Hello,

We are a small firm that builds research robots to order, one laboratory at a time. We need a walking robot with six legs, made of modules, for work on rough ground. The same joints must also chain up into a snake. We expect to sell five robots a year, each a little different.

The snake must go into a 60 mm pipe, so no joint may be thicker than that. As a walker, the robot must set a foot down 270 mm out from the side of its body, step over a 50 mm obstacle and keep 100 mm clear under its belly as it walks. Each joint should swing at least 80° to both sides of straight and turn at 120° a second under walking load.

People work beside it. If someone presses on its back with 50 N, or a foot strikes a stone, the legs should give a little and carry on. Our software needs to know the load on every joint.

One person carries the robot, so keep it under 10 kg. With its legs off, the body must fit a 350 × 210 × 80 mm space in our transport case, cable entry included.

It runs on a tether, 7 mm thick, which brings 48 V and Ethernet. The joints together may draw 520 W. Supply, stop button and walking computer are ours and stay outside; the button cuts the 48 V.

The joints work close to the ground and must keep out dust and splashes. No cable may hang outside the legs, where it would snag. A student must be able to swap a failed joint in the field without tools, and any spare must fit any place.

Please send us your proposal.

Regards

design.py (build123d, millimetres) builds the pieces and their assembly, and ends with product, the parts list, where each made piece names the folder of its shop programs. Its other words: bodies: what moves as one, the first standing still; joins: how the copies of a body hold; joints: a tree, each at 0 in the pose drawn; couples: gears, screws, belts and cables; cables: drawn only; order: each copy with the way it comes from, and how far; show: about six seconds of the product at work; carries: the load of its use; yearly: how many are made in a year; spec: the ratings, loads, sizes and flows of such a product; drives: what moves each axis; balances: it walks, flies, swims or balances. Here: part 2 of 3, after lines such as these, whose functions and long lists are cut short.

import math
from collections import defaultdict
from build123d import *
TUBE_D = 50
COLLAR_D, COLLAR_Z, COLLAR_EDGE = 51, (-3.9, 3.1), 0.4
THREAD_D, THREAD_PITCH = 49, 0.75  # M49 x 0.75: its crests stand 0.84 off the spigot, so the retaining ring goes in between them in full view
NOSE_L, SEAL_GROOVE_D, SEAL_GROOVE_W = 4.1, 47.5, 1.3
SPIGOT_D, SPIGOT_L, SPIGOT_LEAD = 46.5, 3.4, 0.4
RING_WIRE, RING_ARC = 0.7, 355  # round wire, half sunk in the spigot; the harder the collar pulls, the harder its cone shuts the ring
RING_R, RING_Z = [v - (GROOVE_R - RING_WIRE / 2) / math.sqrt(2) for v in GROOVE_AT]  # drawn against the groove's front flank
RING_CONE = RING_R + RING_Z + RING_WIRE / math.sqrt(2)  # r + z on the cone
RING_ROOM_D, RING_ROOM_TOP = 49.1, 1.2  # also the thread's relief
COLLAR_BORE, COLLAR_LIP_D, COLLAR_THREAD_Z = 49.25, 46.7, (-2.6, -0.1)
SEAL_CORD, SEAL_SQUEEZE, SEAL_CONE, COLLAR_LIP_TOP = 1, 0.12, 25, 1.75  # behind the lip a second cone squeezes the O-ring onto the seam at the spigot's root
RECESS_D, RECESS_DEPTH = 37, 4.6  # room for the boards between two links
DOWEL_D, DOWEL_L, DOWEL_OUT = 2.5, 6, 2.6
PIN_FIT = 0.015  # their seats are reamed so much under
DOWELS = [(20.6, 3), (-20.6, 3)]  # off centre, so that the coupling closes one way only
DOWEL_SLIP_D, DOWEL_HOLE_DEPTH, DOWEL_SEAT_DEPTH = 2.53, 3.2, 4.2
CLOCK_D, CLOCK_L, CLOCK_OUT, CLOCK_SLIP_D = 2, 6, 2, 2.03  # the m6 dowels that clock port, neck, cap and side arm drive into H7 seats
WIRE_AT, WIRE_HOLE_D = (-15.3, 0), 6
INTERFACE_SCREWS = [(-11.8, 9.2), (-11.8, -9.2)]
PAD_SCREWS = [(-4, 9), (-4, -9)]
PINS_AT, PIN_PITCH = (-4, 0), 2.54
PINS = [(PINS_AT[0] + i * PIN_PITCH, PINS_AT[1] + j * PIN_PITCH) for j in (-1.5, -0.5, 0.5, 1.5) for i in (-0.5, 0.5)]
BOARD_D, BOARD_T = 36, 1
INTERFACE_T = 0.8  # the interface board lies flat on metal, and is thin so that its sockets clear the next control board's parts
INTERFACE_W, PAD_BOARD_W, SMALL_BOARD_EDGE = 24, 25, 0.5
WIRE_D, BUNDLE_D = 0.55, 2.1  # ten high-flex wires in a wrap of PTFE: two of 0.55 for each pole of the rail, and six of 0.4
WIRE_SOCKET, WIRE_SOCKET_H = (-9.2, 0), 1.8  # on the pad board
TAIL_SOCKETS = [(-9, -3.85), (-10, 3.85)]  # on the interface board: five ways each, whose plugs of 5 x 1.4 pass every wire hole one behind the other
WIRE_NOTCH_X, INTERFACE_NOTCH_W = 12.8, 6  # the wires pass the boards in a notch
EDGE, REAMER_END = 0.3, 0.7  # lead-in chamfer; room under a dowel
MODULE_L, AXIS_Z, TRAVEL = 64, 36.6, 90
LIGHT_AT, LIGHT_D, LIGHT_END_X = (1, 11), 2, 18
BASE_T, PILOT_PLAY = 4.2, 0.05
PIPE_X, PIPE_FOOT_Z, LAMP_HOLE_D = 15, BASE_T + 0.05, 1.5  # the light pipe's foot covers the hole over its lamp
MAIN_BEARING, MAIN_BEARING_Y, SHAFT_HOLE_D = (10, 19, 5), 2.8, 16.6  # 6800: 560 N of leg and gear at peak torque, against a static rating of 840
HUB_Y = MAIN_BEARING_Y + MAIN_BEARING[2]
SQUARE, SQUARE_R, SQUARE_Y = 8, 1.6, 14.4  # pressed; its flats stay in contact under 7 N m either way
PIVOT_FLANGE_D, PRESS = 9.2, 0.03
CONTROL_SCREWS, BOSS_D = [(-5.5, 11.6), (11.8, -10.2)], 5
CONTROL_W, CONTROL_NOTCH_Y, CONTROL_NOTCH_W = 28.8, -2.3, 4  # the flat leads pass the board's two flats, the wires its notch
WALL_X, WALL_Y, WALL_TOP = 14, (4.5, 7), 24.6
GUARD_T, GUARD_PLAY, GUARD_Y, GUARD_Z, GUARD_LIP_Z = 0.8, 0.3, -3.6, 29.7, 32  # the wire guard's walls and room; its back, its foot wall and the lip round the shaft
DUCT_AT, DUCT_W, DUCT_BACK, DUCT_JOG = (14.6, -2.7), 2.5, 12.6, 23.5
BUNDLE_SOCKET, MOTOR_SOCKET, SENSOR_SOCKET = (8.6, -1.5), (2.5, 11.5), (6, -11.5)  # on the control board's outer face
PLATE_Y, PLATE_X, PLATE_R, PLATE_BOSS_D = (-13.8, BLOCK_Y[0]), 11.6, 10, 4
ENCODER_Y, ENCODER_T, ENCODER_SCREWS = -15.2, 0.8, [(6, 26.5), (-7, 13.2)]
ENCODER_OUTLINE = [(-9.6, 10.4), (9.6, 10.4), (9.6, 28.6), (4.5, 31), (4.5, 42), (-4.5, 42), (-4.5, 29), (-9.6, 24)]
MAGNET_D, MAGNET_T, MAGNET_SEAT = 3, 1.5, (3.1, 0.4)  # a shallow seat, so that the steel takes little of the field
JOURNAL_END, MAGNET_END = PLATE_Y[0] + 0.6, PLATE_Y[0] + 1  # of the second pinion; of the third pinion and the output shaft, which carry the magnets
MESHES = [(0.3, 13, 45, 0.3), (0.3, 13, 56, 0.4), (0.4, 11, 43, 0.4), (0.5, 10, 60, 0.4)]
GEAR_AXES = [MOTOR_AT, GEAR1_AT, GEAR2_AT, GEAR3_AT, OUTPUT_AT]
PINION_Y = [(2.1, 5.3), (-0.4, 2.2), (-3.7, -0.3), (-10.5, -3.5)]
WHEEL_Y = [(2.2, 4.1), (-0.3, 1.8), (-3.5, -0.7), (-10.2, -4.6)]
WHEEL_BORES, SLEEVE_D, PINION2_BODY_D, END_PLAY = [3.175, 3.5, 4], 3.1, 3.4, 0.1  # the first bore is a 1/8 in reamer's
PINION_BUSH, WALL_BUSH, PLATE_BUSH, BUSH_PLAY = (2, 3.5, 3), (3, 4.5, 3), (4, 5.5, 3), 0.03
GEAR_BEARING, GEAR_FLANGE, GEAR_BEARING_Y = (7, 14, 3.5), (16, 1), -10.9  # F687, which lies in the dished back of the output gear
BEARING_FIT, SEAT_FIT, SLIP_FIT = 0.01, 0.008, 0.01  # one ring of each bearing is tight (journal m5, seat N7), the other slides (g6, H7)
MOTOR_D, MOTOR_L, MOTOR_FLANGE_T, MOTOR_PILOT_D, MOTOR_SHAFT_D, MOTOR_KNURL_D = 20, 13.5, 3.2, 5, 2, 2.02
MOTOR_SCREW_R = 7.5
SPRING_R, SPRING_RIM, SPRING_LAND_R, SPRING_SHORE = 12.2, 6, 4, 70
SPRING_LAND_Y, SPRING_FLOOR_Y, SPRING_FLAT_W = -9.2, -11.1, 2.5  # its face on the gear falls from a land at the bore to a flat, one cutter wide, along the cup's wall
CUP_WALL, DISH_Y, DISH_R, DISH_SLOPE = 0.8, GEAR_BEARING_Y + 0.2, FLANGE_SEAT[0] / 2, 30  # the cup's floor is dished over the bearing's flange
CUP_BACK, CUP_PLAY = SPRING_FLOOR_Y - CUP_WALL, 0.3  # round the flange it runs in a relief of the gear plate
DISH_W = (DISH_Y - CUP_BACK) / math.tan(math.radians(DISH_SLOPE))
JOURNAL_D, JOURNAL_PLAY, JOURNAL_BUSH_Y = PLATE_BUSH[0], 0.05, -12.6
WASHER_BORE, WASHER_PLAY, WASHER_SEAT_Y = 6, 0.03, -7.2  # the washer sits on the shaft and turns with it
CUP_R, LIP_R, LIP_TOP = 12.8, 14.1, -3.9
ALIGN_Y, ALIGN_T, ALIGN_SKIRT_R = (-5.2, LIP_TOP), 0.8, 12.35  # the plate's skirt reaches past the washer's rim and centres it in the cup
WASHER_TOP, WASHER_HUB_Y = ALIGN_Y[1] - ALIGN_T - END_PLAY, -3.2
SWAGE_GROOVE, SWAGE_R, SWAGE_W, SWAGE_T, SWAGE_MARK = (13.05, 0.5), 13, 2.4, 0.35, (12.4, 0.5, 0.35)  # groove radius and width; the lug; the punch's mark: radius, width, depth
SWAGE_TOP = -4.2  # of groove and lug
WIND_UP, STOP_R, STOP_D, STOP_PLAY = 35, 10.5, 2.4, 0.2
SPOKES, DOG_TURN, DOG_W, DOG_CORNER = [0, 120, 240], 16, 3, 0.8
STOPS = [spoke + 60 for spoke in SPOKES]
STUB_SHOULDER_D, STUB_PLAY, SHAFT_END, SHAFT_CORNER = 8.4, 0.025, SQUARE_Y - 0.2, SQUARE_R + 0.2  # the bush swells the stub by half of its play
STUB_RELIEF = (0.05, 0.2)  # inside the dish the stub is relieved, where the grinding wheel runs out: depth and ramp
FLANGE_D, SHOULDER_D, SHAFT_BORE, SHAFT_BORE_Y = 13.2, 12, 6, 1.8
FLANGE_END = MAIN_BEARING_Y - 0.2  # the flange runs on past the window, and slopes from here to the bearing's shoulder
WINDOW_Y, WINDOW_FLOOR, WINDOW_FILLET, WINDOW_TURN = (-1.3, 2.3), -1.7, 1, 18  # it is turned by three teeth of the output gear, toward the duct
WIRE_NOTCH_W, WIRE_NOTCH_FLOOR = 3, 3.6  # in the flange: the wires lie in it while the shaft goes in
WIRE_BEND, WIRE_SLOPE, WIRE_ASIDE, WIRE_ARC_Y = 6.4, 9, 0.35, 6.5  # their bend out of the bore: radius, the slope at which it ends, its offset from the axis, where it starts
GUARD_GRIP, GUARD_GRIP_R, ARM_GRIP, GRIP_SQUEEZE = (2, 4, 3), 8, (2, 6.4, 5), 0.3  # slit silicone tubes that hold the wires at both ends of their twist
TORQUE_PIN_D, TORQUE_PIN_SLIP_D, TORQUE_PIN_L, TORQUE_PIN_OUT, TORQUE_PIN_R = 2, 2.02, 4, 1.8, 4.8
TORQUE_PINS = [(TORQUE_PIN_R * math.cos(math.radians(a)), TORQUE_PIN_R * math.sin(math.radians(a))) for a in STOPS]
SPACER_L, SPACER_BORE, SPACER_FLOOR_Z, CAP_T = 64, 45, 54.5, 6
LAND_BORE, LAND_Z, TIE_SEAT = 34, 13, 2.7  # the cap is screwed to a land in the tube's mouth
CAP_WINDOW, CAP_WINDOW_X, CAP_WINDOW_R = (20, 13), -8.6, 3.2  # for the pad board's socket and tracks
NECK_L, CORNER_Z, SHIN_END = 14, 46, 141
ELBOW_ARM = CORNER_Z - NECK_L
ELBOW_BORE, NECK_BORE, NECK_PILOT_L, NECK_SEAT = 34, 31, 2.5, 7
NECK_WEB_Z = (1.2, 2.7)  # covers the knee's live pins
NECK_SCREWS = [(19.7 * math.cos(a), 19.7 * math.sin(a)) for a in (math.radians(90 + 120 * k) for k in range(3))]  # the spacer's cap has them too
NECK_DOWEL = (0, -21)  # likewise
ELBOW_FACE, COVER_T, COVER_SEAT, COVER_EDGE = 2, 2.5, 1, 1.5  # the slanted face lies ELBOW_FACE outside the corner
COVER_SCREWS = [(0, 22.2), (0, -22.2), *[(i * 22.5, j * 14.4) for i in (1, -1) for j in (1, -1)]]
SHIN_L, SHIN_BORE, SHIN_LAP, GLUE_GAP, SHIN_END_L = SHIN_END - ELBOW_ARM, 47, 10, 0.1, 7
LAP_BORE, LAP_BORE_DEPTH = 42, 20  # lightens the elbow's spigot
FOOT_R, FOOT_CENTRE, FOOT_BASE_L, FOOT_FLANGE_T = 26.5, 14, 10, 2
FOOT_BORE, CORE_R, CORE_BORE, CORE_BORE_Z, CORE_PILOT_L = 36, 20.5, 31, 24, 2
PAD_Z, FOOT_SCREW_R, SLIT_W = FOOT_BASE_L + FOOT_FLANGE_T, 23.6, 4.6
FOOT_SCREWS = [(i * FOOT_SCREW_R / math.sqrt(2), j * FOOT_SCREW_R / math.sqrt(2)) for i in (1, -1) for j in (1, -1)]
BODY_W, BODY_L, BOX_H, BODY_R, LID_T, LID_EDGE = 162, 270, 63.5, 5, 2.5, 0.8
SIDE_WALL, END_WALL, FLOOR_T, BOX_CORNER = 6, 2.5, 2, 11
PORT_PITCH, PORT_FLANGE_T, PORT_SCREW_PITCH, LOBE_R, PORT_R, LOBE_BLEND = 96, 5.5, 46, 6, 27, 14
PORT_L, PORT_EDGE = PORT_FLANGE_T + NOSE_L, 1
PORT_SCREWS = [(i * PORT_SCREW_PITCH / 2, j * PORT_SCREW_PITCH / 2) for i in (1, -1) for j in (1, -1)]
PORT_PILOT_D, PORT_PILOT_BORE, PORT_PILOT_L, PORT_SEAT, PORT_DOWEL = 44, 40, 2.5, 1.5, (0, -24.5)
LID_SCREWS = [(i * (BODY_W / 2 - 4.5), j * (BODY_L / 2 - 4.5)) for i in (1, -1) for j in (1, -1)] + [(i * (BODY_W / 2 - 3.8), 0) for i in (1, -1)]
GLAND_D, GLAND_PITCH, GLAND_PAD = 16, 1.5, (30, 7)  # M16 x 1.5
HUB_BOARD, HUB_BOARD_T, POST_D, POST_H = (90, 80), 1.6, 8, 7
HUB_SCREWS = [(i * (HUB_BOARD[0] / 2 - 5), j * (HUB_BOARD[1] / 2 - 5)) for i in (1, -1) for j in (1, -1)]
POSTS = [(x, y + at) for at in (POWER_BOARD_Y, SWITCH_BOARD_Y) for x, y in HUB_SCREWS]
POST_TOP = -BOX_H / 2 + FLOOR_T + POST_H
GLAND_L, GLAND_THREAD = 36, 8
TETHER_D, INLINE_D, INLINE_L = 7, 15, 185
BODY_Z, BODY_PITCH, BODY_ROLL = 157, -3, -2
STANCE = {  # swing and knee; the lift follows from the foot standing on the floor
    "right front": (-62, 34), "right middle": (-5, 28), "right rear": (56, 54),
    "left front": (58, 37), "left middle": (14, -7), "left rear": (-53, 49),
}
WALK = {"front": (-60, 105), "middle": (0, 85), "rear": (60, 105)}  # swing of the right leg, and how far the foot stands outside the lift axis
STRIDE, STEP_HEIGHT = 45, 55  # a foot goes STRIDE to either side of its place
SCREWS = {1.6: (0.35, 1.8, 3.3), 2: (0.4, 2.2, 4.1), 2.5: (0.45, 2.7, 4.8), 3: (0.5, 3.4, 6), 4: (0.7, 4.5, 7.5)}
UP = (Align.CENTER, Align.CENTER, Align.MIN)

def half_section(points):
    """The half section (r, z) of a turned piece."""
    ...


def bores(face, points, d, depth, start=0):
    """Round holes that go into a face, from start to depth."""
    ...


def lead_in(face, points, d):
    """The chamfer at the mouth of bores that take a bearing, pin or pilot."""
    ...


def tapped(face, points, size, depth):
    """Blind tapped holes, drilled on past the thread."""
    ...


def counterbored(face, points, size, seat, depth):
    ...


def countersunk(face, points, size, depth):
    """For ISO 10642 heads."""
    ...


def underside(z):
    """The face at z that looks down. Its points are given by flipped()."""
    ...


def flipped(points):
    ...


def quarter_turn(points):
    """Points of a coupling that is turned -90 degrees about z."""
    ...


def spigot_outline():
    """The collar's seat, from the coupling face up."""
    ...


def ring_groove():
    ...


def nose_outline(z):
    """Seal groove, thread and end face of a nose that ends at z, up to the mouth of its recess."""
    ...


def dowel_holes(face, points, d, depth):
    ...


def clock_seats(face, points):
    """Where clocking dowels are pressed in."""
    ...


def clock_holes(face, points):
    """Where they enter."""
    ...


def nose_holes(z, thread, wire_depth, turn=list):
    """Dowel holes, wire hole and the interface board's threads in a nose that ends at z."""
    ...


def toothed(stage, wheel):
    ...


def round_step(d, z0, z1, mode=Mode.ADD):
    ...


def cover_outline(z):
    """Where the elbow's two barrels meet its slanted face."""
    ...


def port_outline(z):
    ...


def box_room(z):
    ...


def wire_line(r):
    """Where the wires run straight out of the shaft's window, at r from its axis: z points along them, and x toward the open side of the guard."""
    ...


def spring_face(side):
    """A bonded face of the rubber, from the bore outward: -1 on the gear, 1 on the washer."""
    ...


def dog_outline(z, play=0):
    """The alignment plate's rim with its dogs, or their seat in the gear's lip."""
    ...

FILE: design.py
def make_output_gear():
    """A cup that holds the spring, with a notched lip for the alignment plate. The cone is grit-blasted and primed for the rubber.
    The case-hardened flanks see 1060 MPa at rated torque and 1930 at 7 N m, against 1500 lasting and 2400 static."""
    (y0, y1), stub, shoulder, wall = WHEEL_Y[3], (GEAR_BEARING[0] - STUB_PLAY) / 2, GEAR_BEARING_Y, CUP_R + CUP_WALL
    bore, cone, (relief, ramp) = PLATE_BUSH[1] / 2, spring_face(-1), STUB_RELIEF
    with BuildPart() as part:
        toothed(3, True)
        round_step(2 * LIP_R, y1, LIP_TOP)
        revolve(half_section([(0, PLATE_Y[0]), (stub - EDGE / 2, PLATE_Y[0]), (stub, PLATE_Y[0] + EDGE), (stub, CUP_BACK - ramp), (stub - relief, CUP_BACK), (stub - relief, shoulder),
                              (STUB_SHOULDER_D / 2, shoulder), (STUB_SHOULDER_D / 2, DISH_Y), (DISH_R, DISH_Y), (DISH_R + DISH_W, CUP_BACK), (wall, CUP_BACK), (wall, y0), (0, y0)]), Axis.Z)
        cup = [(0, PLATE_Y[0]), (bore + EDGE, PLATE_Y[0]), (bore, PLATE_Y[0] + EDGE), (bore, SPRING_LAND_Y), *cone[1:-1], (CUP_R, SPRING_FLOOR_Y), (CUP_R, 0), (0, 0)]
        revolve(half_section(cup), Axis.Z, mode=Mode.SUBTRACT)
        round_step(2 * SWAGE_GROOVE[0], SWAGE_TOP - SWAGE_GROOVE[1], SWAGE_TOP, Mode.SUBTRACT)
        extrude(dog_outline(y1, PILOT_PLAY / 2), LIP_TOP - y1, mode=Mode.SUBTRACT)
    return part.part


def make_rubber_spring():
    with BuildPart() as part:
        revolve(half_section(spring_face(-1) + spring_face(1)[::-1]), Axis.Z)
    return part.part


def make_spring_washer():
    """Its cone is grit-blasted and primed for the rubber; its hub is the alignment plate's journal."""
    hub, bore = FLANGE_D / 2, WASHER_BORE / 2
    with BuildPart() as part:
        revolve(half_section([*spring_face(1), (SPRING_R, WASHER_TOP), (hub, WASHER_TOP), (hub, WASHER_HUB_Y - EDGE), (hub - EDGE, WASHER_HUB_Y),
                              (bore + EDGE, WASHER_HUB_Y), (bore, WASHER_HUB_Y - EDGE)]), Axis.Z)
        with Locations(*[Rot(0, 0, turn) * Pos(STOP_R, 0, WASHER_TOP) for turn in STOPS]):
            Cylinder(STOP_D / 2, ALIGN_Y[1] - END_PLAY - WASHER_TOP, align=UP)
        dowel_holes(Plane.XY.offset(WASHER_HUB_Y), TORQUE_PINS, TORQUE_PIN_D - PIN_FIT, TORQUE_PIN_L - TORQUE_PIN_OUT + REAMER_END)
    return part.part


def stop_slot(turn):
    """In the alignment plate, for the lug that rests at that angle."""
    half = WIND_UP - math.degrees(STOP_PLAY / 2 / STOP_R)
    with BuildSketch(mode=Mode.PRIVATE) as slot:
        with BuildLine(mode=Mode.PRIVATE):
            arc = CenterArc((0, 0), STOP_R, turn - half, 2 * half)
        SlotArc(arc, STOP_D + STOP_PLAY)
    return slot.sketch


def make_alignment_plate(swaged=True):
    """The output gear's second bush, and the spring's stop."""
    (back, front), rim, (mark, wide, deep) = ALIGN_Y, CUP_R - PILOT_PLAY / 2, SWAGE_MARK
    with BuildPart() as part:
        extrude(dog_outline(WHEEL_Y[3][1]), front - WHEEL_Y[3][1])
        round_step(2 * LIP_R, back, front, Mode.INTERSECT)
        round_step(2 * rim, back, front)
        round_step(2 * ALIGN_SKIRT_R, back, front - ALIGN_T, Mode.SUBTRACT)
        round_step(FLANGE_D + JOURNAL_PLAY, back, front, Mode.SUBTRACT)
        for turn in STOPS:
            extrude(stop_slot(turn), back, dir=(0, 0, 1), mode=Mode.SUBTRACT)
        for turn in SPOKES if swaged else ():
            span = math.degrees(SWAGE_W / CUP_R)
            lug = half_section([(rim - 0.1, SWAGE_TOP - SWAGE_T), (SWAGE_R, SWAGE_TOP - SWAGE_T), (SWAGE_R, SWAGE_TOP), (rim - 0.1, SWAGE_TOP)])
            dent = half_section([(mark - wide / 2, front), (mark, front - deep), (mark + wide / 2, front)])
            for section, mode in ((lug, Mode.ADD), (dent, Mode.SUBTRACT)):
                revolve(Rot(0, 0, turn - span / 2) * section, Axis.Z, span, mode=mode)
    return part.part


def shaft_outline():
    journal, pilot, seat = (JOURNAL_D - JOURNAL_PLAY) / 2, (WASHER_BORE - WASHER_PLAY) / 2, (MAIN_BEARING[0] + BEARING_FIT) / 2
    return [(journal - 0.2, MAGNET_END), (journal, MAGNET_END + 0.2), (journal, WASHER_SEAT_Y - pilot + journal), (pilot, WASHER_SEAT_Y), (pilot, WASHER_HUB_Y),
            (FLANGE_D / 2, WASHER_HUB_Y), (FLANGE_D / 2, FLANGE_END), (SHOULDER_D / 2, MAIN_BEARING_Y), (seat, MAIN_BEARING_Y), (seat, SHAFT_END - 0.6), (seat - 0.6, SHAFT_END)]


def drive_square(z):
    with BuildSketch(Plane.XY.offset(z), mode=Mode.PRIVATE) as square:
        RectangleRounded(SQUARE + PRESS, SQUARE + PRESS, SHAFT_CORNER, rotation=-WINDOW_TURN)
    return square.sketch


def make_output_shaft():
    """Hollow, with a window toward +x for the wires and a square that drives the yoke; the edges that the wires pass are rounded by hand and tumbled."""
    with BuildPart() as part:
        revolve(half_section([(0, MAGNET_END), *shaft_outline(), (0, SHAFT_END)]), Axis.Z)
        with BuildPart(mode=Mode.SUBTRACT):
            round_step(FLANGE_D, HUB_Y - 0.1, SHAFT_END)
            extrude(drive_square(HUB_Y - 0.1), SQUARE, mode=Mode.SUBTRACT)
        dowel_holes(Plane.XY.offset(SHAFT_END), [(0, 0)], SHAFT_BORE, SHAFT_END - SHAFT_BORE_Y)
        round_step(MAGNET_SEAT[0], MAGNET_END, MAGNET_END + MAGNET_SEAT[1], Mode.SUBTRACT)
        with BuildSketch(Plane.XZ):
            with Locations((WINDOW_FLOOR, WINDOW_Y[0])):
                RectangleRounded(FLANGE_D, WINDOW_Y[1] - WINDOW_Y[0], WINDOW_FILLET, align=Align.MIN)
        extrude(amount=FLANGE_D, both=True, mode=Mode.SUBTRACT)
        with BuildSketch(Plane.XY.offset(WASHER_HUB_Y)):
            with Locations((WIRE_NOTCH_FLOOR, 0)):
                RectangleRounded(FLANGE_D, WIRE_NOTCH_W, WINDOW_FILLET, align=(Align.MIN, Align.CENTER))
        extrude(amount=WINDOW_Y[0] - WASHER_HUB_Y, mode=Mode.SUBTRACT)
        dowel_holes(underside(WASHER_HUB_Y), flipped(TORQUE_PINS), TORQUE_PIN_SLIP_D, TORQUE_PIN_OUT + REAMER_END)
    return part.part


def seal_cone(z):
    """The point at z of the collar's cone that squeezes the O-ring into the corner of spigot and shoulder."""
    squeezed, slope = SEAL_CORD * (1 - SEAL_SQUEEZE) / 2, math.radians(SEAL_CONE)
    return SPIGOT_D / 2 + squeezed + squeezed / math.cos(slope) + (z - SPIGOT_L + squeezed) * math.tan(slope), z


def collar_bore():
    """From the mouth to the back."""
    wide, thread, room, lip = COLLAR_BORE / 2, THREAD_D / 2, RING_ROOM_D / 2, COLLAR_LIP_D / 2
    return [(wide + 0.2, COLLAR_Z[0]), (wide, COLLAR_Z[0] + 0.2), (wide, COLLAR_THREAD_Z[0]), (thread, COLLAR_THREAD_Z[0]), (thread, COLLAR_THREAD_Z[1]), (room, COLLAR_THREAD_Z[1]),
            (room, RING_ROOM_TOP), (RING_CONE - RING_ROOM_TOP, RING_ROOM_TOP), (lip, RING_CONE - lip), (lip, COLLAR_LIP_TOP), seal_cone(COLLAR_LIP_TOP), seal_cone(COLLAR_Z[1])]


def make_collar():
    """Ring nut that draws two links together."""
    # the knurl is pressed in on the lathe and drawn smooth
    r, (z0, z1), edge = COLLAR_D / 2, COLLAR_Z, COLLAR_EDGE
    with BuildPart() as part:
        revolve(half_section([*collar_bore(), (r - edge, z1), (r, z1 - edge), (r, z0 + edge), (r - edge, z0)]), Axis.Z)
    return part.part


def make_retaining_ring():
    """One turn of spring wire."""
    with BuildPart() as part:
        with BuildSketch(Plane.XZ):
            with Locations((RING_R, RING_Z)):
                Circle(RING_WIRE / 2)
        revolve(axis=Axis.Z, revolution_arc=RING_ARC)
    return part.part


# ================================================================ boards
def wire_notch(side, y, width):
    """In the rim of a board's sketch, on +x or -x."""
    with Locations((side * (WIRE_NOTCH_X + BOARD_D / 4), y)):
        RectangleRounded(BOARD_D / 2, width, 1, mode=Mode.SUBTRACT)


def make_control_board():
    with BuildPart() as part:
        with BuildSketch():
            Circle(BOARD_D / 2)
            Rectangle(2 * BOARD_D, CONTROL_W, mode=Mode.INTERSECT)
            wire_notch(1, CONTROL_NOTCH_Y, CONTROL_NOTCH_W)
        extrude(amount=BOARD_T)
        bores(Plane.XY.offset(BOARD_T), CONTROL_SCREWS, SCREWS[2][1], BOARD_T)
    return part.part


def small_board(width, thick, screws, notch=None):
    with BuildPart() as part:
        with BuildSketch():
            Circle(BOARD_D / 2)
            with Locations((SMALL_BOARD_EDGE, 0)):
                Rectangle(BOARD_D, width, align=(Align.MAX, Align.CENTER), mode=Mode.INTERSECT)
            if notch:
                wire_notch(-1, WIRE_AT[1], notch)
        extrude(amount=thick)
        bores(Plane.XY.offset(thick), screws, SCREWS[2][1], thick)
    return part.part


def make_interface_board():
    return small_board(INTERFACE_W, INTERFACE_T, INTERFACE_SCREWS, INTERFACE_NOTCH_W)


def make_pad_board():
    return small_board(PAD_BOARD_W, BOARD_T, PAD_SCREWS)


def make_encoder_board():
    """Its parts face the magnets, so its y is the module's -z."""
    with BuildPart() as part:
        with BuildSketch():
            Polygon(*flipped(ENCODER_OUTLINE)[::-1], align=None)
        extrude(amount=ENCODER_T, dir=(0, 0, 1))
        bores(Plane.XY.offset(ENCODER_T), flipped(ENCODER_SCREWS), SCREWS[1.6][1], ENCODER_T)
    return part.part


def hub_board():
    with BuildPart() as part:
        Box(*HUB_BOARD, HUB_BOARD_T, align=UP)
        bores(Plane.XY.offset(HUB_BOARD_T), HUB_SCREWS, 3.2, HUB_BOARD_T)
    return part.part


def make_power_board():
    return hub_board()


def make_switch_board():
    return hub_board()


# ================================================================ passive links
def make_spacer_tube():
    r, bore, seat, land, floor = TUBE_D / 2, SPACER_BORE / 2, (SPIGOT_D + PILOT_PLAY) / 2, LAND_BORE / 2, SPACER_L - RECESS_DEPTH
    with BuildPart() as part:
        revolve(half_section([(0, SPACER_FLOOR_Z), (bore, SPACER_FLOOR_Z), (bore, LAND_Z), (land, LAND_Z), (land, CAP_T), (seat, CAP_T), (seat, SPIGOT_L), (r, SPIGOT_L),
                              (r, SPACER_L - NOSE_L), *nose_outline(SPACER_L), (RECESS_D / 2, floor), (0, floor)]), Axis.Z)
        nose_holes(SPACER_L, floor - SPACER_FLOOR_Z, floor - SPACER_FLOOR_Z)
        bores(underside(CAP_T), flipped(quarter_turn(NECK_SCREWS)), 2.5, LAND_Z - CAP_T)
        clock_seats(underside(CAP_T), flipped(quarter_turn([NECK_DOWEL])))
    return part.part


def make_spacer_cap():
    """The spacer's spigot end; it lies under the collar."""
    r = SPIGOT_D / 2
    with BuildPart() as part:
        revolve(half_section([(0, 0), *spigot_outline(), (r, CAP_T - EDGE), (r - EDGE, CAP_T), (0, CAP_T)]), Axis.Z)
        ring_groove()
        face = underside(0)
        dowel_holes(face, flipped(DOWELS), DOWEL_D - PIN_FIT, DOWEL_SEAT_DEPTH)
        bores(face, flipped(PAD_SCREWS), 2, CAP_T)
        counterbored(face, flipped(NECK_SCREWS), 2.5, TIE_SEAT, CAP_T)
        clock_holes(Plane.XY.offset(CAP_T), [NECK_DOWEL])
        with BuildSketch():
            with Locations((CAP_WINDOW_X, 0)):
                RectangleRounded(*CAP_WINDOW, CAP_WINDOW_R)
        extrude(amount=CAP_T, mode=Mode.SUBTRACT)
    return part.part


def make_elbow_neck():
    r, pilot, top = TUBE_D / 2, (ELBOW_BORE - PILOT_PLAY) / 2, NECK_L + NECK_PILOT_L
    with BuildPart() as part:
        revolve(half_section([(NECK_BORE / 2, 0), *spigot_outline(), (SPIGOT_D / 2, SPIGOT_L), (r, SPIGOT_L), (r, NECK_L - 0.2), (r - 0.2, NECK_L),
                              (pilot, NECK_L), (pilot, top - EDGE), (pilot - EDGE, top), (NECK_BORE / 2, top)]), Axis.Z)
        ring_groove()
        round_step(NECK_BORE, *NECK_WEB_Z)
        dowel_holes(underside(0), flipped(DOWELS), DOWEL_D - PIN_FIT, DOWEL_SEAT_DEPTH)
        counterbored(underside(0), flipped(NECK_SCREWS), 2.5, NECK_SEAT, NECK_L)
        clock_holes(Plane.XY.offset(NECK_L), [NECK_DOWEL])
    return part.part


SLANT = Plane((-ELBOW_FACE / math.sqrt(2), 0, ELBOW_FACE / math.sqrt(2)), (1, 0, 1), (-1, 0, 1))  # the elbow's cover face


def make_elbow():
    """Drawn about its corner: the neck is below, the shin leaves along +x."""
    along_x = Plane.YZ
    with BuildPart() as part:
        round_step(TUBE_D, -ELBOW_ARM, TUBE_D)
        split(bisect_by=Plane((0, 0, 0), z_dir=(-1, 0, -1)))
        mirror(about=Plane((0, 0, 0), z_dir=(1, 0, 1)))
        split(bisect_by=SLANT, keep=Keep.BOTTOM)
        with Locations(along_x.offset(ELBOW_ARM)):
            Cylinder((SHIN_BORE - GLUE_GAP) / 2, SHIN_LAP, align=UP)
        chamfer(part.edges().group_by(Axis.X)[-1], EDGE)
        round_step(ELBOW_BORE, -ELBOW_ARM, TUBE_D, Mode.SUBTRACT)
        bores(along_x.offset(ELBOW_ARM + SHIN_LAP), [(0, 0)], ELBOW_BORE, 2 * TUBE_D)
        bores(along_x.offset(ELBOW_ARM + SHIN_LAP), [(0, 0)], LAP_BORE, LAP_BORE_DEPTH)
        lead_in(underside(-ELBOW_ARM), [(0, 0)], ELBOW_BORE)
        tapped(underside(-ELBOW_ARM), flipped(quarter_turn(NECK_SCREWS)), 2.5, 6)
        clock_seats(underside(-ELBOW_ARM), flipped(quarter_turn([NECK_DOWEL])))
        tapped(SLANT, COVER_SCREWS, 2, 4.6)
    return part.part


def make_elbow_cover():
    with BuildPart() as part:
        extrude(cover_outline(0), COVER_T)
        fillet(part.edges().group_by(Axis.Z)[-1], COVER_EDGE)
        counterbored(Plane.XY.offset(COVER_T), COVER_SCREWS, 2, COVER_T - COVER_SEAT, COVER_T)
    return part.part


def make_shin():
    """From the elbow's shoulder to the foot's coupling."""
    r, bore = TUBE_D / 2, SHIN_BORE / 2
    with BuildPart() as part:
        revolve(half_section([(RECESS_D / 2, SHIN_L - SHIN_END_L), (bore, SHIN_L - SHIN_END_L), (bore, EDGE), (bore + EDGE, 0), (r - 0.2, 0), (r, 0.2), (r, SHIN_L - NOSE_L), *nose_outline(SHIN_L)]), Axis.Z)
        dowel_holes(Plane.XY.offset(SHIN_L), DOWELS, DOWEL_SLIP_D, DOWEL_HOLE_DEPTH)
    return part.part


def make_foot_base():
    bore = FOOT_BORE / 2
    with BuildPart() as part:
        revolve(half_section([(bore, 0), *spigot_outline(), (SPIGOT_D / 2, SPIGOT_L), (TUBE_D / 2, SPIGOT_L), (FOOT_R, FOOT_BASE_L), (bore + EDGE, FOOT_BASE_L), (bore, FOOT_BASE_L - EDGE)]), Axis.Z)
        ring_groove()
        dowel_holes(underside(0), flipped(DOWELS), DOWEL_D - PIN_FIT, DOWEL_SEAT_DEPTH)
        tapped(Plane.XY.offset(FOOT_BASE_L), FOOT_SCREWS, 2, 3.7)
    return part.part

def dome(r):
    """Half section of a foot dome of radius r that stands on the core's flange."""
    with BuildSketch(Plane.XZ) as section:
        with BuildLine():
            Polyline((0, FOOT_CENTRE + r), (0, PAD_Z), (r, PAD_Z), (r, FOOT_CENTRE))
            CenterArc((0, FOOT_CENTRE), r, 0, 90)
        make_face()
    return section.sketch


def make_foot_core():
    pilot, end = (FOOT_BORE - PILOT_PLAY) / 2, FOOT_BASE_L - CORE_PILOT_L
    with BuildPart() as part:
        revolve(half_section([(0, end), (pilot - EDGE, end), (pilot, end + EDGE), (pilot, FOOT_BASE_L), (FOOT_R, FOOT_BASE_L), (FOOT_R, PAD_Z), (0, PAD_Z)]), Axis.Z)
        revolve(dome(CORE_R), Axis.Z)
        round_step(CORE_BORE, end, CORE_BORE_Z, Mode.SUBTRACT)
        bores(Plane.XY.offset(PAD_Z), FOOT_SCREWS, SCREWS[2][1], FOOT_FLANGE_T)
    return part.part


def make_foot_pad():
    """Rubber dome with four slits that lead to the foot's screws."""
    with BuildPart() as part:
        revolve(dome(FOOT_R), Axis.Z)
        revolve(dome(CORE_R), Axis.Z, mode=Mode.SUBTRACT)
        with BuildSketch():
            with PolarLocations(FOOT_SCREW_R + SLIT_W / 2, 4, start_angle=45):
                SlotCenterToCenter(SLIT_W, SLIT_W)
        extrude(amount=FOOT_CENTRE + FOOT_R, mode=Mode.SUBTRACT)
    return part.part


# ================================================================ body
def make_port():
    """Drawn below its coupling face."""
    pilot, end = (PORT_PILOT_D - 2 * PILOT_PLAY) / 2, -PORT_L - PORT_PILOT_L
    with BuildPart() as part:
        extrude(port_outline(-PORT_L), PORT_FLANGE_T)
        fillet(part.edges().group_by(Axis.Z)[-1], PORT_EDGE)
        round_step(RECESS_D, -RECESS_DEPTH, 0, Mode.SUBTRACT)
        revolve(half_section([(RECESS_D / 2, -NOSE_L), *nose_outline(0)]), Axis.Z)
        revolve(half_section([(PORT_PILOT_BORE / 2, end), (pilot - EDGE, end), (pilot, end + EDGE), (pilot, -PORT_L), (PORT_PILOT_BORE / 2, -PORT_L)]), Axis.Z)
        nose_holes(0, PORT_L - RECESS_DEPTH, PORT_L - RECESS_DEPTH)
        counterbored(Plane.XY.offset(-NOSE_L), PORT_SCREWS, 4, PORT_FLANGE_T - PORT_SEAT, PORT_FLANGE_T)
        clock_holes(underside(-PORT_L), flipped([PORT_DOWEL]))
    return part.part


def make_body():
    floor = -BOX_H / 2 + FLOOR_T
    with BuildPart() as part:
        with BuildSketch():
            RectangleRounded(BODY_W, BODY_L, BODY_R)
        extrude(amount=BOX_H / 2, both=True)
        chamfer(part.edges().group_by(Axis.Z)[0], EDGE)
        extrude(box_room(floor), BOX_H, mode=Mode.SUBTRACT)
        with Locations(*[(x, y, floor) for x, y in POSTS]):
            Cylinder(POST_D / 2, POST_H, align=UP)
        tapped(Plane.XY.offset(POST_TOP), POSTS, 3, 5.4)
        tapped(Plane.XY.offset(BOX_H / 2), LID_SCREWS, 2.5, 5.4)
        for side in (1, -1):
            wall = Plane((side * BODY_W / 2, 0, 0), (0, side, 0), (side, 0, 0))
            bores(wall, [(k * PORT_PITCH, 0) for k in (-1, 0, 1)], PORT_PILOT_D, SIDE_WALL + 1)
            lead_in(wall, [(k * PORT_PITCH, 0) for k in (-1, 0, 1)], PORT_PILOT_D)
            bores(wall, [(k * PORT_PITCH + x, y) for k in (-1, 0, 1) for x, y in PORT_SCREWS], 4, SIDE_WALL + 1)
            clock_seats(wall, [(k * PORT_PITCH + PORT_DOWEL[0], PORT_DOWEL[1]) for k in (-1, 0, 1)])
        bores(Plane((0, BODY_L / 2, 0), z_dir=(0, 1, 0)), [(0, 0)], GLAND_D, GLAND_PAD[1])
    return part.part


def make_lid():
    with BuildPart() as part:
        with BuildSketch():
            RectangleRounded(BODY_W, BODY_L, BODY_R)
        extrude(amount=LID_T)
        chamfer(part.edges().group_by(Axis.Z)[-1], LID_EDGE)
        countersunk(Plane.XY.offset(LID_T), LID_SCREWS, 2.5, LID_T)
    return part.part


# ================================================================ bought pieces
def hex_socket(top, key, depth):
    with BuildSketch(Plane.XY.offset(top)) as socket:
        RegularPolygon(key / 2, 6, major_radius=False)
    extrude(socket.sketch, -depth, mode=Mode.SUBTRACT)


def cap_screw(d, length):
    """ISO 4762."""
    head, key = {1.6: (3, 1.5), 2: (3.8, 1.5), 2.5: (4.5, 2), 3: (5.5, 2.5), 4: (7, 3)}[d]
    with BuildPart() as part:
        round_step(d, -length, 0)
        round_step(head, 0, d)
        hex_socket(d, key, 0.55 * d)
    return part.part


def countersunk_screw(d, length):
    """ISO 10642."""
    with BuildPart() as part:
        revolve(half_section([(0, 0), (1.12 * d, 0), (d / 2, -0.62 * d), (d / 2, -length), (0, -length)]), Axis.Z)
        hex_socket(0, {2: 1.3, 2.5: 1.5}[d], 0.44 * d)
    return part.part


def set_screw(d, length):
    """ISO 4026."""
    with BuildPart() as part:
        round_step(d, -length, 0)
        hex_socket(0, 0.45 * d, 0.75 * d)
    return part.part


def rod(d, length):
    """Dowel or magnet."""
    with BuildPart() as part:
        Cylinder(d / 2, length, align=UP)
    return part.part


def bearing_ring(size, outer, flange=None):
    """One ring of a ball bearing; a flange lies at z = 0."""
    bore, outside, width = size
    wall = (outside - bore) / 2
    with BuildPart() as part:
        round_step(outside if outer else bore + 0.6 * wall, 0, width)
        if flange:
            round_step(flange[0], 0, flange[1])
        round_step(bore + 0.6 * wall + 0.1 if outer else bore, 0, width, Mode.SUBTRACT)
        if outer:
            round_step(outside - 0.6 * wall, 0, 0.15, Mode.SUBTRACT)
            round_step(outside - 0.6 * wall, width - 0.15, width, Mode.SUBTRACT)
    return part.part


def wrapped_bush(bore, outside, length):
    """As sold, over the size of its H7 seat."""
    with BuildPart() as part:
        round_step(outside + PRESS, 0, length)
        chamfer(part.edges(), EDGE)
        round_step(bore, 0, length, Mode.SUBTRACT)
    return part.part


def o_ring(bore, cord):
    with BuildPart() as part:
        Torus((bore + cord) / 2, cord / 2)
    return part.part


def make_light_pipe():
    """A right-angle pipe about its corner, whose slanted face turns the light outward."""
    r = (LIGHT_D - 0.04) / 2
    with BuildPart() as part:
        round_step(2 * r, PIPE_FOOT_Z - LIGHT_AT[1], r)
        with Locations(Plane.YZ.offset(-r)):
            Cylinder(r - 0.01, LIGHT_END_X - PIPE_X + r, align=UP)
        split(bisect_by=Plane((0, 0, 0), z_dir=(1, 0, -1)))
    return part.part


def soft_tube(bore, outside, length):
    """A length of silicone tube."""
    with BuildPart() as part:
        round_step(outside, 0, length)
        round_step(bore, 0, length, Mode.SUBTRACT)
    return part.part


def make_motor_stator():
    """Flange, pilot and nine wound poles; z = 0 is the mounting face."""
    with BuildPart() as part:
        round_step(MOTOR_D, 0, MOTOR_FLANGE_T)
        round_step(MOTOR_PILOT_D, -1.2, 0)
        round_step(8, MOTOR_FLANGE_T, MOTOR_L - 2)
        with Locations((0, 0, MOTOR_FLANGE_T + 1)):
            with PolarLocations(5.5, 9):
                Box(4, 2.2, MOTOR_L - MOTOR_FLANGE_T - 3, align=UP)
        round_step(MOTOR_SHAFT_D + 0.02, -2, MOTOR_L, Mode.SUBTRACT)
        bores(underside(0), [(MOTOR_SCREW_R, 0), (-MOTOR_SCREW_R, 0)], 2, MOTOR_FLANGE_T)
    return part.part


def make_motor_rotor():
    bell, start = MOTOR_D / 2 - 0.2, MOTOR_FLANGE_T + 0.4
    with BuildPart() as part:
        revolve(half_section([(0, PINION_Y[0][0] - WALL_Y[1]), (MOTOR_SHAFT_D / 2, PINION_Y[0][0] - WALL_Y[1]), (MOTOR_SHAFT_D / 2, MOTOR_L - 1.2), (bell - 1.8, MOTOR_L - 1.2),
                              (bell - 1.8, start), (bell, start), (bell, MOTOR_L - 0.5), (bell - 0.5, MOTOR_L), (0, MOTOR_L)]), Axis.Z)
        round_step(MOTOR_KNURL_D, PINION_Y[0][0] - WALL_Y[1] + EDGE, PINION_Y[0][1] - WALL_Y[1])  # knurled for the pinion
    return part.part


def make_pin_block():
    """Eight spring pins at their working height."""
    with BuildPart() as part:
        with Locations(PINS_AT):
            Box(2 * PIN_PITCH, 4 * PIN_PITCH, 1.5, align=UP)
        with Locations(*PINS):
            Cylinder(0.5, RECESS_DEPTH - INTERFACE_T - BOARD_T, align=UP)
    return part.part


def make_gland():
    """M16 x 1.5 cable gland with a bend-relief boot."""
    bore = TETHER_D / 2
    with BuildPart() as part:
        revolve(half_section([(bore, -GLAND_THREAD), (GLAND_D / 2, -GLAND_THREAD), (GLAND_D / 2, 4), (9, 4), (9, 13), (7, 16), (5, GLAND_L), (bore, GLAND_L)]), Axis.Z)
        with BuildSketch():
            RegularPolygon(9.5, 6, major_radius=False)
            Circle(bore, mode=Mode.SUBTRACT)
        extrude(amount=4)
    return part.part


def make_tether_coupling():
    """A mated pair of in-line plugs with their boots."""
    r, end, middle = INLINE_D / 2, TETHER_D / 2 + 1, INLINE_L / 2
    with BuildPart() as part:
        revolve(half_section([(0, 0), (end, 0), (r - 1, 25), (r, 25), (r, middle - 4), (r - 1, middle - 4), (r - 1, middle + 4), (r, middle + 4), (r, INLINE_L - 25), (r - 1, INLINE_L - 25), (end, INLINE_L), (0, INLINE_L)]), Axis.Z)
    return part.part


# ================================================================ frames
BODY_FRAME = Pos(0, 0, BODY_Z) * Rot(BODY_PITCH, BODY_ROLL, 0)
LEGS, AXES = list(STANCE), ("swing", "lift", "knee")
FLIP = Rot(180, 0, 0)
NEXT_COUPLING = Pos(0, 0, MODULE_L) * Rot(0, 0, -90)


def port_frame(leg):
    side, row = 1 if leg.startswith("right") else -1, LEGS.index(leg) % 3 - 1
    return BODY_FRAME * Location(Plane((side * (BODY_W / 2 + PORT_L), row * PORT_PITCH, 0), (0, side, 0), (side, 0, 0)))


def swung(frame, angle):
    """A module's yoke frame at a joint angle."""
    return frame * Pos(0, 0, AXIS_Z) * Rot(0, angle, 0) * Pos(0, 0, -AXIS_Z)


def leg_frames(leg, angles):
    """The three modules, the spacer, the elbow's corner and the foot."""
    hip = port_frame(leg)
    lift = swung(hip, angles[0]) * NEXT_COUPLING
    spacer = swung(lift, angles[1]) * Pos(0, 0, MODULE_L)
    knee = spacer * Pos(0, 0, SPACER_L)
    corner = swung(knee, angles[2]) * Pos(0, 0, MODULE_L + CORNER_Z)
    return hip, lift, knee, spacer, corner, corner * Pos(SHIN_END, 0, 0) * Rot(0, 90, 0)


def standing(leg, swing, knee, height=0):
    """The three angles at which the sole is height above the floor."""
    low, high = -60, 30
    for _ in range(24):
        lift = (low + high) / 2
        sole = (leg_frames(leg, (swing, lift, knee))[-1] * Pos(0, 0, FOOT_CENTRE)).position.Z - FOOT_R
        low, high = (lift, high) if sole > height else (low, lift)
    return swing, low, knee


POSE = {leg: standing(leg, *STANCE[leg]) for leg in LEGS}


def stepping(leg, forward, height):
    """The three angles that put the foot so far ahead of its place in the walk, and so high."""
    (swing, reach), hip = WALK[leg.split()[1]], (port_frame(leg) * Pos(0, 0, AXIS_Z)).position
    away = Vector(MODULE_L + reach, 0).rotate(Axis.Z, swing)
    foot = Vector(hip.X + math.copysign(away.X, hip.X), hip.Y + away.Y - forward, FOOT_R + height)
    x, up, z = Plane(port_frame(leg)).to_local_coords(foot)
    out, thigh, shin = math.hypot(x, z - AXIS_Z) - MODULE_L, MODULE_L + SPACER_L, (MODULE_L - AXIS_Z + CORNER_Z, SHIN_END + FOOT_CENTRE)
    long = math.hypot(*shin)
    bend = math.acos((out**2 + up**2 - thigh**2 - long**2) / (2 * thigh * long))
    lift = math.atan2(-up, out) - math.atan2(long * math.sin(bend), thigh + long * math.cos(bend))
    return [math.degrees(a) for a in (math.atan2(x, z - AXIS_Z), lift, bend - math.atan2(shin[1], shin[0]))]


def gait(forward, lifted=None, **placed):
    """One beat of the tripod gait: the first tripod stands so far forward, the second as far back; one of them may be lifted."""
    angles = {leg: stepping(leg, forward * (1 - 2 * (k % 2)), STEP_HEIGHT * (k % 2 == lifted)) for k, leg in enumerate(LEGS)}
    angles.update({leg.replace("_", " "): own for leg, own in placed.items()})
    return {f"{leg} {axis}": round(angles[leg][k] - POSE[leg][k], 1) for leg in LEGS for k, axis in enumerate(AXES)}


def first_step(lifted):
    """Out of the stance: the first tripod goes to its place in the walk while the second stands."""
    return gait(0, lifted, **{leg: POSE[leg] for leg in LEGS[1::2]})


def plus_y(at, y=0):
    """Places a piece at the module's (x, z) with its z along +y."""
    return Pos(at[0], y, at[1]) * Rot(-90, 0, 0)


def minus_y(at, y):
    return Pos(at[0], y, at[1]) * Rot(90, 0, 0)


def gear_turns(angle):
    """How far the motor and the three compound gears are turned about +y when the joint stands at angle; a wheel and its pinion are turned alike."""
    turns = [angle]
    for stage in (3, 2, 1, 0):
        _, z1, z2, _ = MESHES[stage]
        (x1, h1), (x2, h2) = GEAR_AXES[stage], GEAR_AXES[stage + 1]
        line = math.degrees(math.atan2(h2 - h1, x1 - x2))
        turns.insert(0, (line + 180 + 180 / z1 - (turns[0] - line) * z2 / z1) % 360)
    return turns


# ================================================================ putting it together
PLACES, BODIES = defaultdict(list), defaultdict(list, body=[])
JOINS, JOINTS, COUPLES, DRIVES, CABLES, ORDER = [], [], [], [], [], []
X, Y, Z = Vector(1, 0, 0), Vector(0, 1, 0), Vector(0, 0, 1)


def point(frame, *at):
    return [round(v, 3) for v in (frame * Pos(*at)).position]


def way(frame, direction):
    return [round(v, 6) for v in (frame * Pos(Vector(direction).normalized())).position - frame.position]


class Bench:
    """The steps of one sub-assembly. Places and directions are given in frame; the pieces belong to body."""

    def __init__(self, frame, body, steps=None):
        self.frame, self.body, self.steps = frame, body, [] if steps is None else steps

    def on(self, frame=None, body=None):
        return Bench(frame or self.frame, body or self.body, self.steps)

    def copy(self, piece, place=Pos(), body=None):
        PLACES[piece].append(self.frame * place)
        name = f"{piece}-{len(PLACES[piece])}"
        BODIES[body or self.body].append(name)
        return name

    def step(self, names, source=None, travel=20):
        self.steps.append({"put": names, **({"from": way(self.frame, source), "travel": travel} if source else {})})

    def put(self, piece, places=(Pos(),), source=None, travel=20, join=None):
        names = [self.copy(piece, place) for place in places]
        self.step(names, source, travel)
        JOINS.extend([name, *join] for name in names if join)
        return names[0]

    def bearing(self, piece, place, bodies, source, travel):
        """Gives its outer and its inner ring."""
        rings = [self.copy(f"{piece} {ring} ring", place, body) for ring, body in zip(("outer", "inner"), bodies)]
        self.step(rings, source, travel)
        return rings

    def path(self, names, *moves):
        self.steps.append({"put": names, "path": [[round(length * v, 4) for v in way(self.frame, direction)] for direction, length in moves]})

    def dowels(self, face, points, source, seat):
        """Clocking dowels in a face, whose z points out of it."""
        self.put("Clocking dowel", [face * Pos(x, y, CLOCK_OUT - CLOCK_L) for x, y in points], source, 10, (seat, "press"))

    def group(self, name, other):
        self.steps.append({"group": name, "steps": other.steps})
        return ["@" + name]

    def joint(self, name, moves, at, **more):
        JOINTS.append({"name": name, "type": "hinge", "on": self.body, "moves": moves, "at": point(self.frame, at[0], 0, at[1]), "axis": way(self.frame, Y), **more})

    def via(self, at, direction):
        return [self.body, point(self.frame, *at), way(self.frame, direction)]


def fit_collar(bench, link):
    """Seal, collar, retaining ring and dowels on a spigot. Both seals, the ring and the thread get silicone grease, so that a hand tightens the collar."""
    bench.put("Collar seal", [Pos(0, 0, SPIGOT_L - SEAL_CORD * (1 - SEAL_SQUEEZE) / 2)], -Z, 10)
    bench.put("Collar", source=-Z, travel=10)
    # The collar is held back against the shoulder, and a sleeve 0.7 thick pushes the ring, opened by 0.7, off a taper mandrel and inside the thread until it clicks into its groove.
    # The ring is seen to lie in it all round, and the collar is proved with a pull.
    bench.steps.append({"put": [bench.copy("Retaining ring")], "in_place": "opened"})
    bench.put("Coupling dowel", [Pos(x, y, -DOWEL_OUT) for x, y in DOWELS], -Z, 10, (link, "press"))


def fit_nose(bench, wired=True):
    """Seal and spring pins on a nose."""
    bench.put("Nose seal", [Pos(0, 0, SEAL_GROOVE_W / 2 - NOSE_L)], Z, 8)
    if wired:
        top = INTERFACE_T - RECESS_DEPTH
        board = bench.put("Interface board", [Pos(0, 0, -RECESS_DEPTH)], Z, 8)
        bench.put("Spring pin block", [Pos(0, 0, top)], Z, 8, (board, "solder"))
        bench.put("Board screw", [Pos(x, y, top) for x, y in INTERFACE_SCREWS], Z, 10)
        for socket in TAIL_SOCKETS:
            fan_out(bench, WIRE_AT, socket, top + WIRE_SOCKET_H / 2, 1, socket[1])


def cable(d, finish, *through):
    CABLES.append({"d": d, "finish": finish, "through": list(through)})


def fan_out(bench, hole, socket, level, heading, aside=0):
    """The end of a bundle that heads up or down: its wires turn side by side into their plug."""
    bend, mouth = 3 * WIRE_D + 0.1, Vector(socket[0] - math.copysign(1.6, socket[0] - hole[0]), hole[1] + aside, level)
    over = Vector(*hole, level)
    inward = (mouth - over).normalized()
    cable(WIRE_D, "black plastic", bench.via((*hole, level - heading * bend), heading * Z), bench.via(over + bend * inward, inward), bench.via(mouth, inward))


def lay_harness(fixed, out):
    """From the control board up the duct to the guard's grip, through the window onto the axis, and up the arm to its grip.
    It does not roll or slide: its length stays the same at every angle, its bends keep 3 diameters, and the 37 between the grips twist by 2.4 degrees a millimetre at the ends of the range."""
    grip, arm_y = wire_line(GUARD_GRIP_R + GUARD_GRIP[2]), -WIRE_AT[0] + 1.5
    along, climb = Plane(grip).z_dir, Vector(0, GUARD_Y + GUARD_T + DUCT_W / 2 - DUCT_AT[1], GUARD_Z - DUCT_JOG).normalized()
    corner = grip.position + along * (DUCT_AT[0] - grip.position.X) / along.X
    window = fixed.on(swung(fixed.frame, WINDOW_TURN))
    cable(BUNDLE_D, "black plastic", fixed.via((*DUCT_AT, 0), Z), fixed.via((*DUCT_AT, DUCT_JOG - 4), Z), fixed.via(corner - climb * (corner - grip.position).length, climb),
          fixed.via(grip.position, -along), fixed.via(wire_line(WIRE_BEND * (1 - math.sin(math.radians(WIRE_SLOPE))) - WIRE_ASIDE).position, -along),
          window.via((-WIRE_ASIDE, WIRE_ARC_Y, AXIS_Z), Y), out.via((0, arm_y - WIRE_BEND, AXIS_Z), Y), out.via((0, arm_y, AXIS_Z + WIRE_BEND), Z),
          out.via((0, -WIRE_AT[0], MODULE_L - RECESS_DEPTH - ARM_GRIP[2]), Z), out.via((0, -WIRE_AT[0], MODULE_L - RECESS_DEPTH), Z))
    fan_out(fixed, DUCT_AT, BUNDLE_SOCKET, -BOARD_T - WIRE_SOCKET_H / 2, -1)
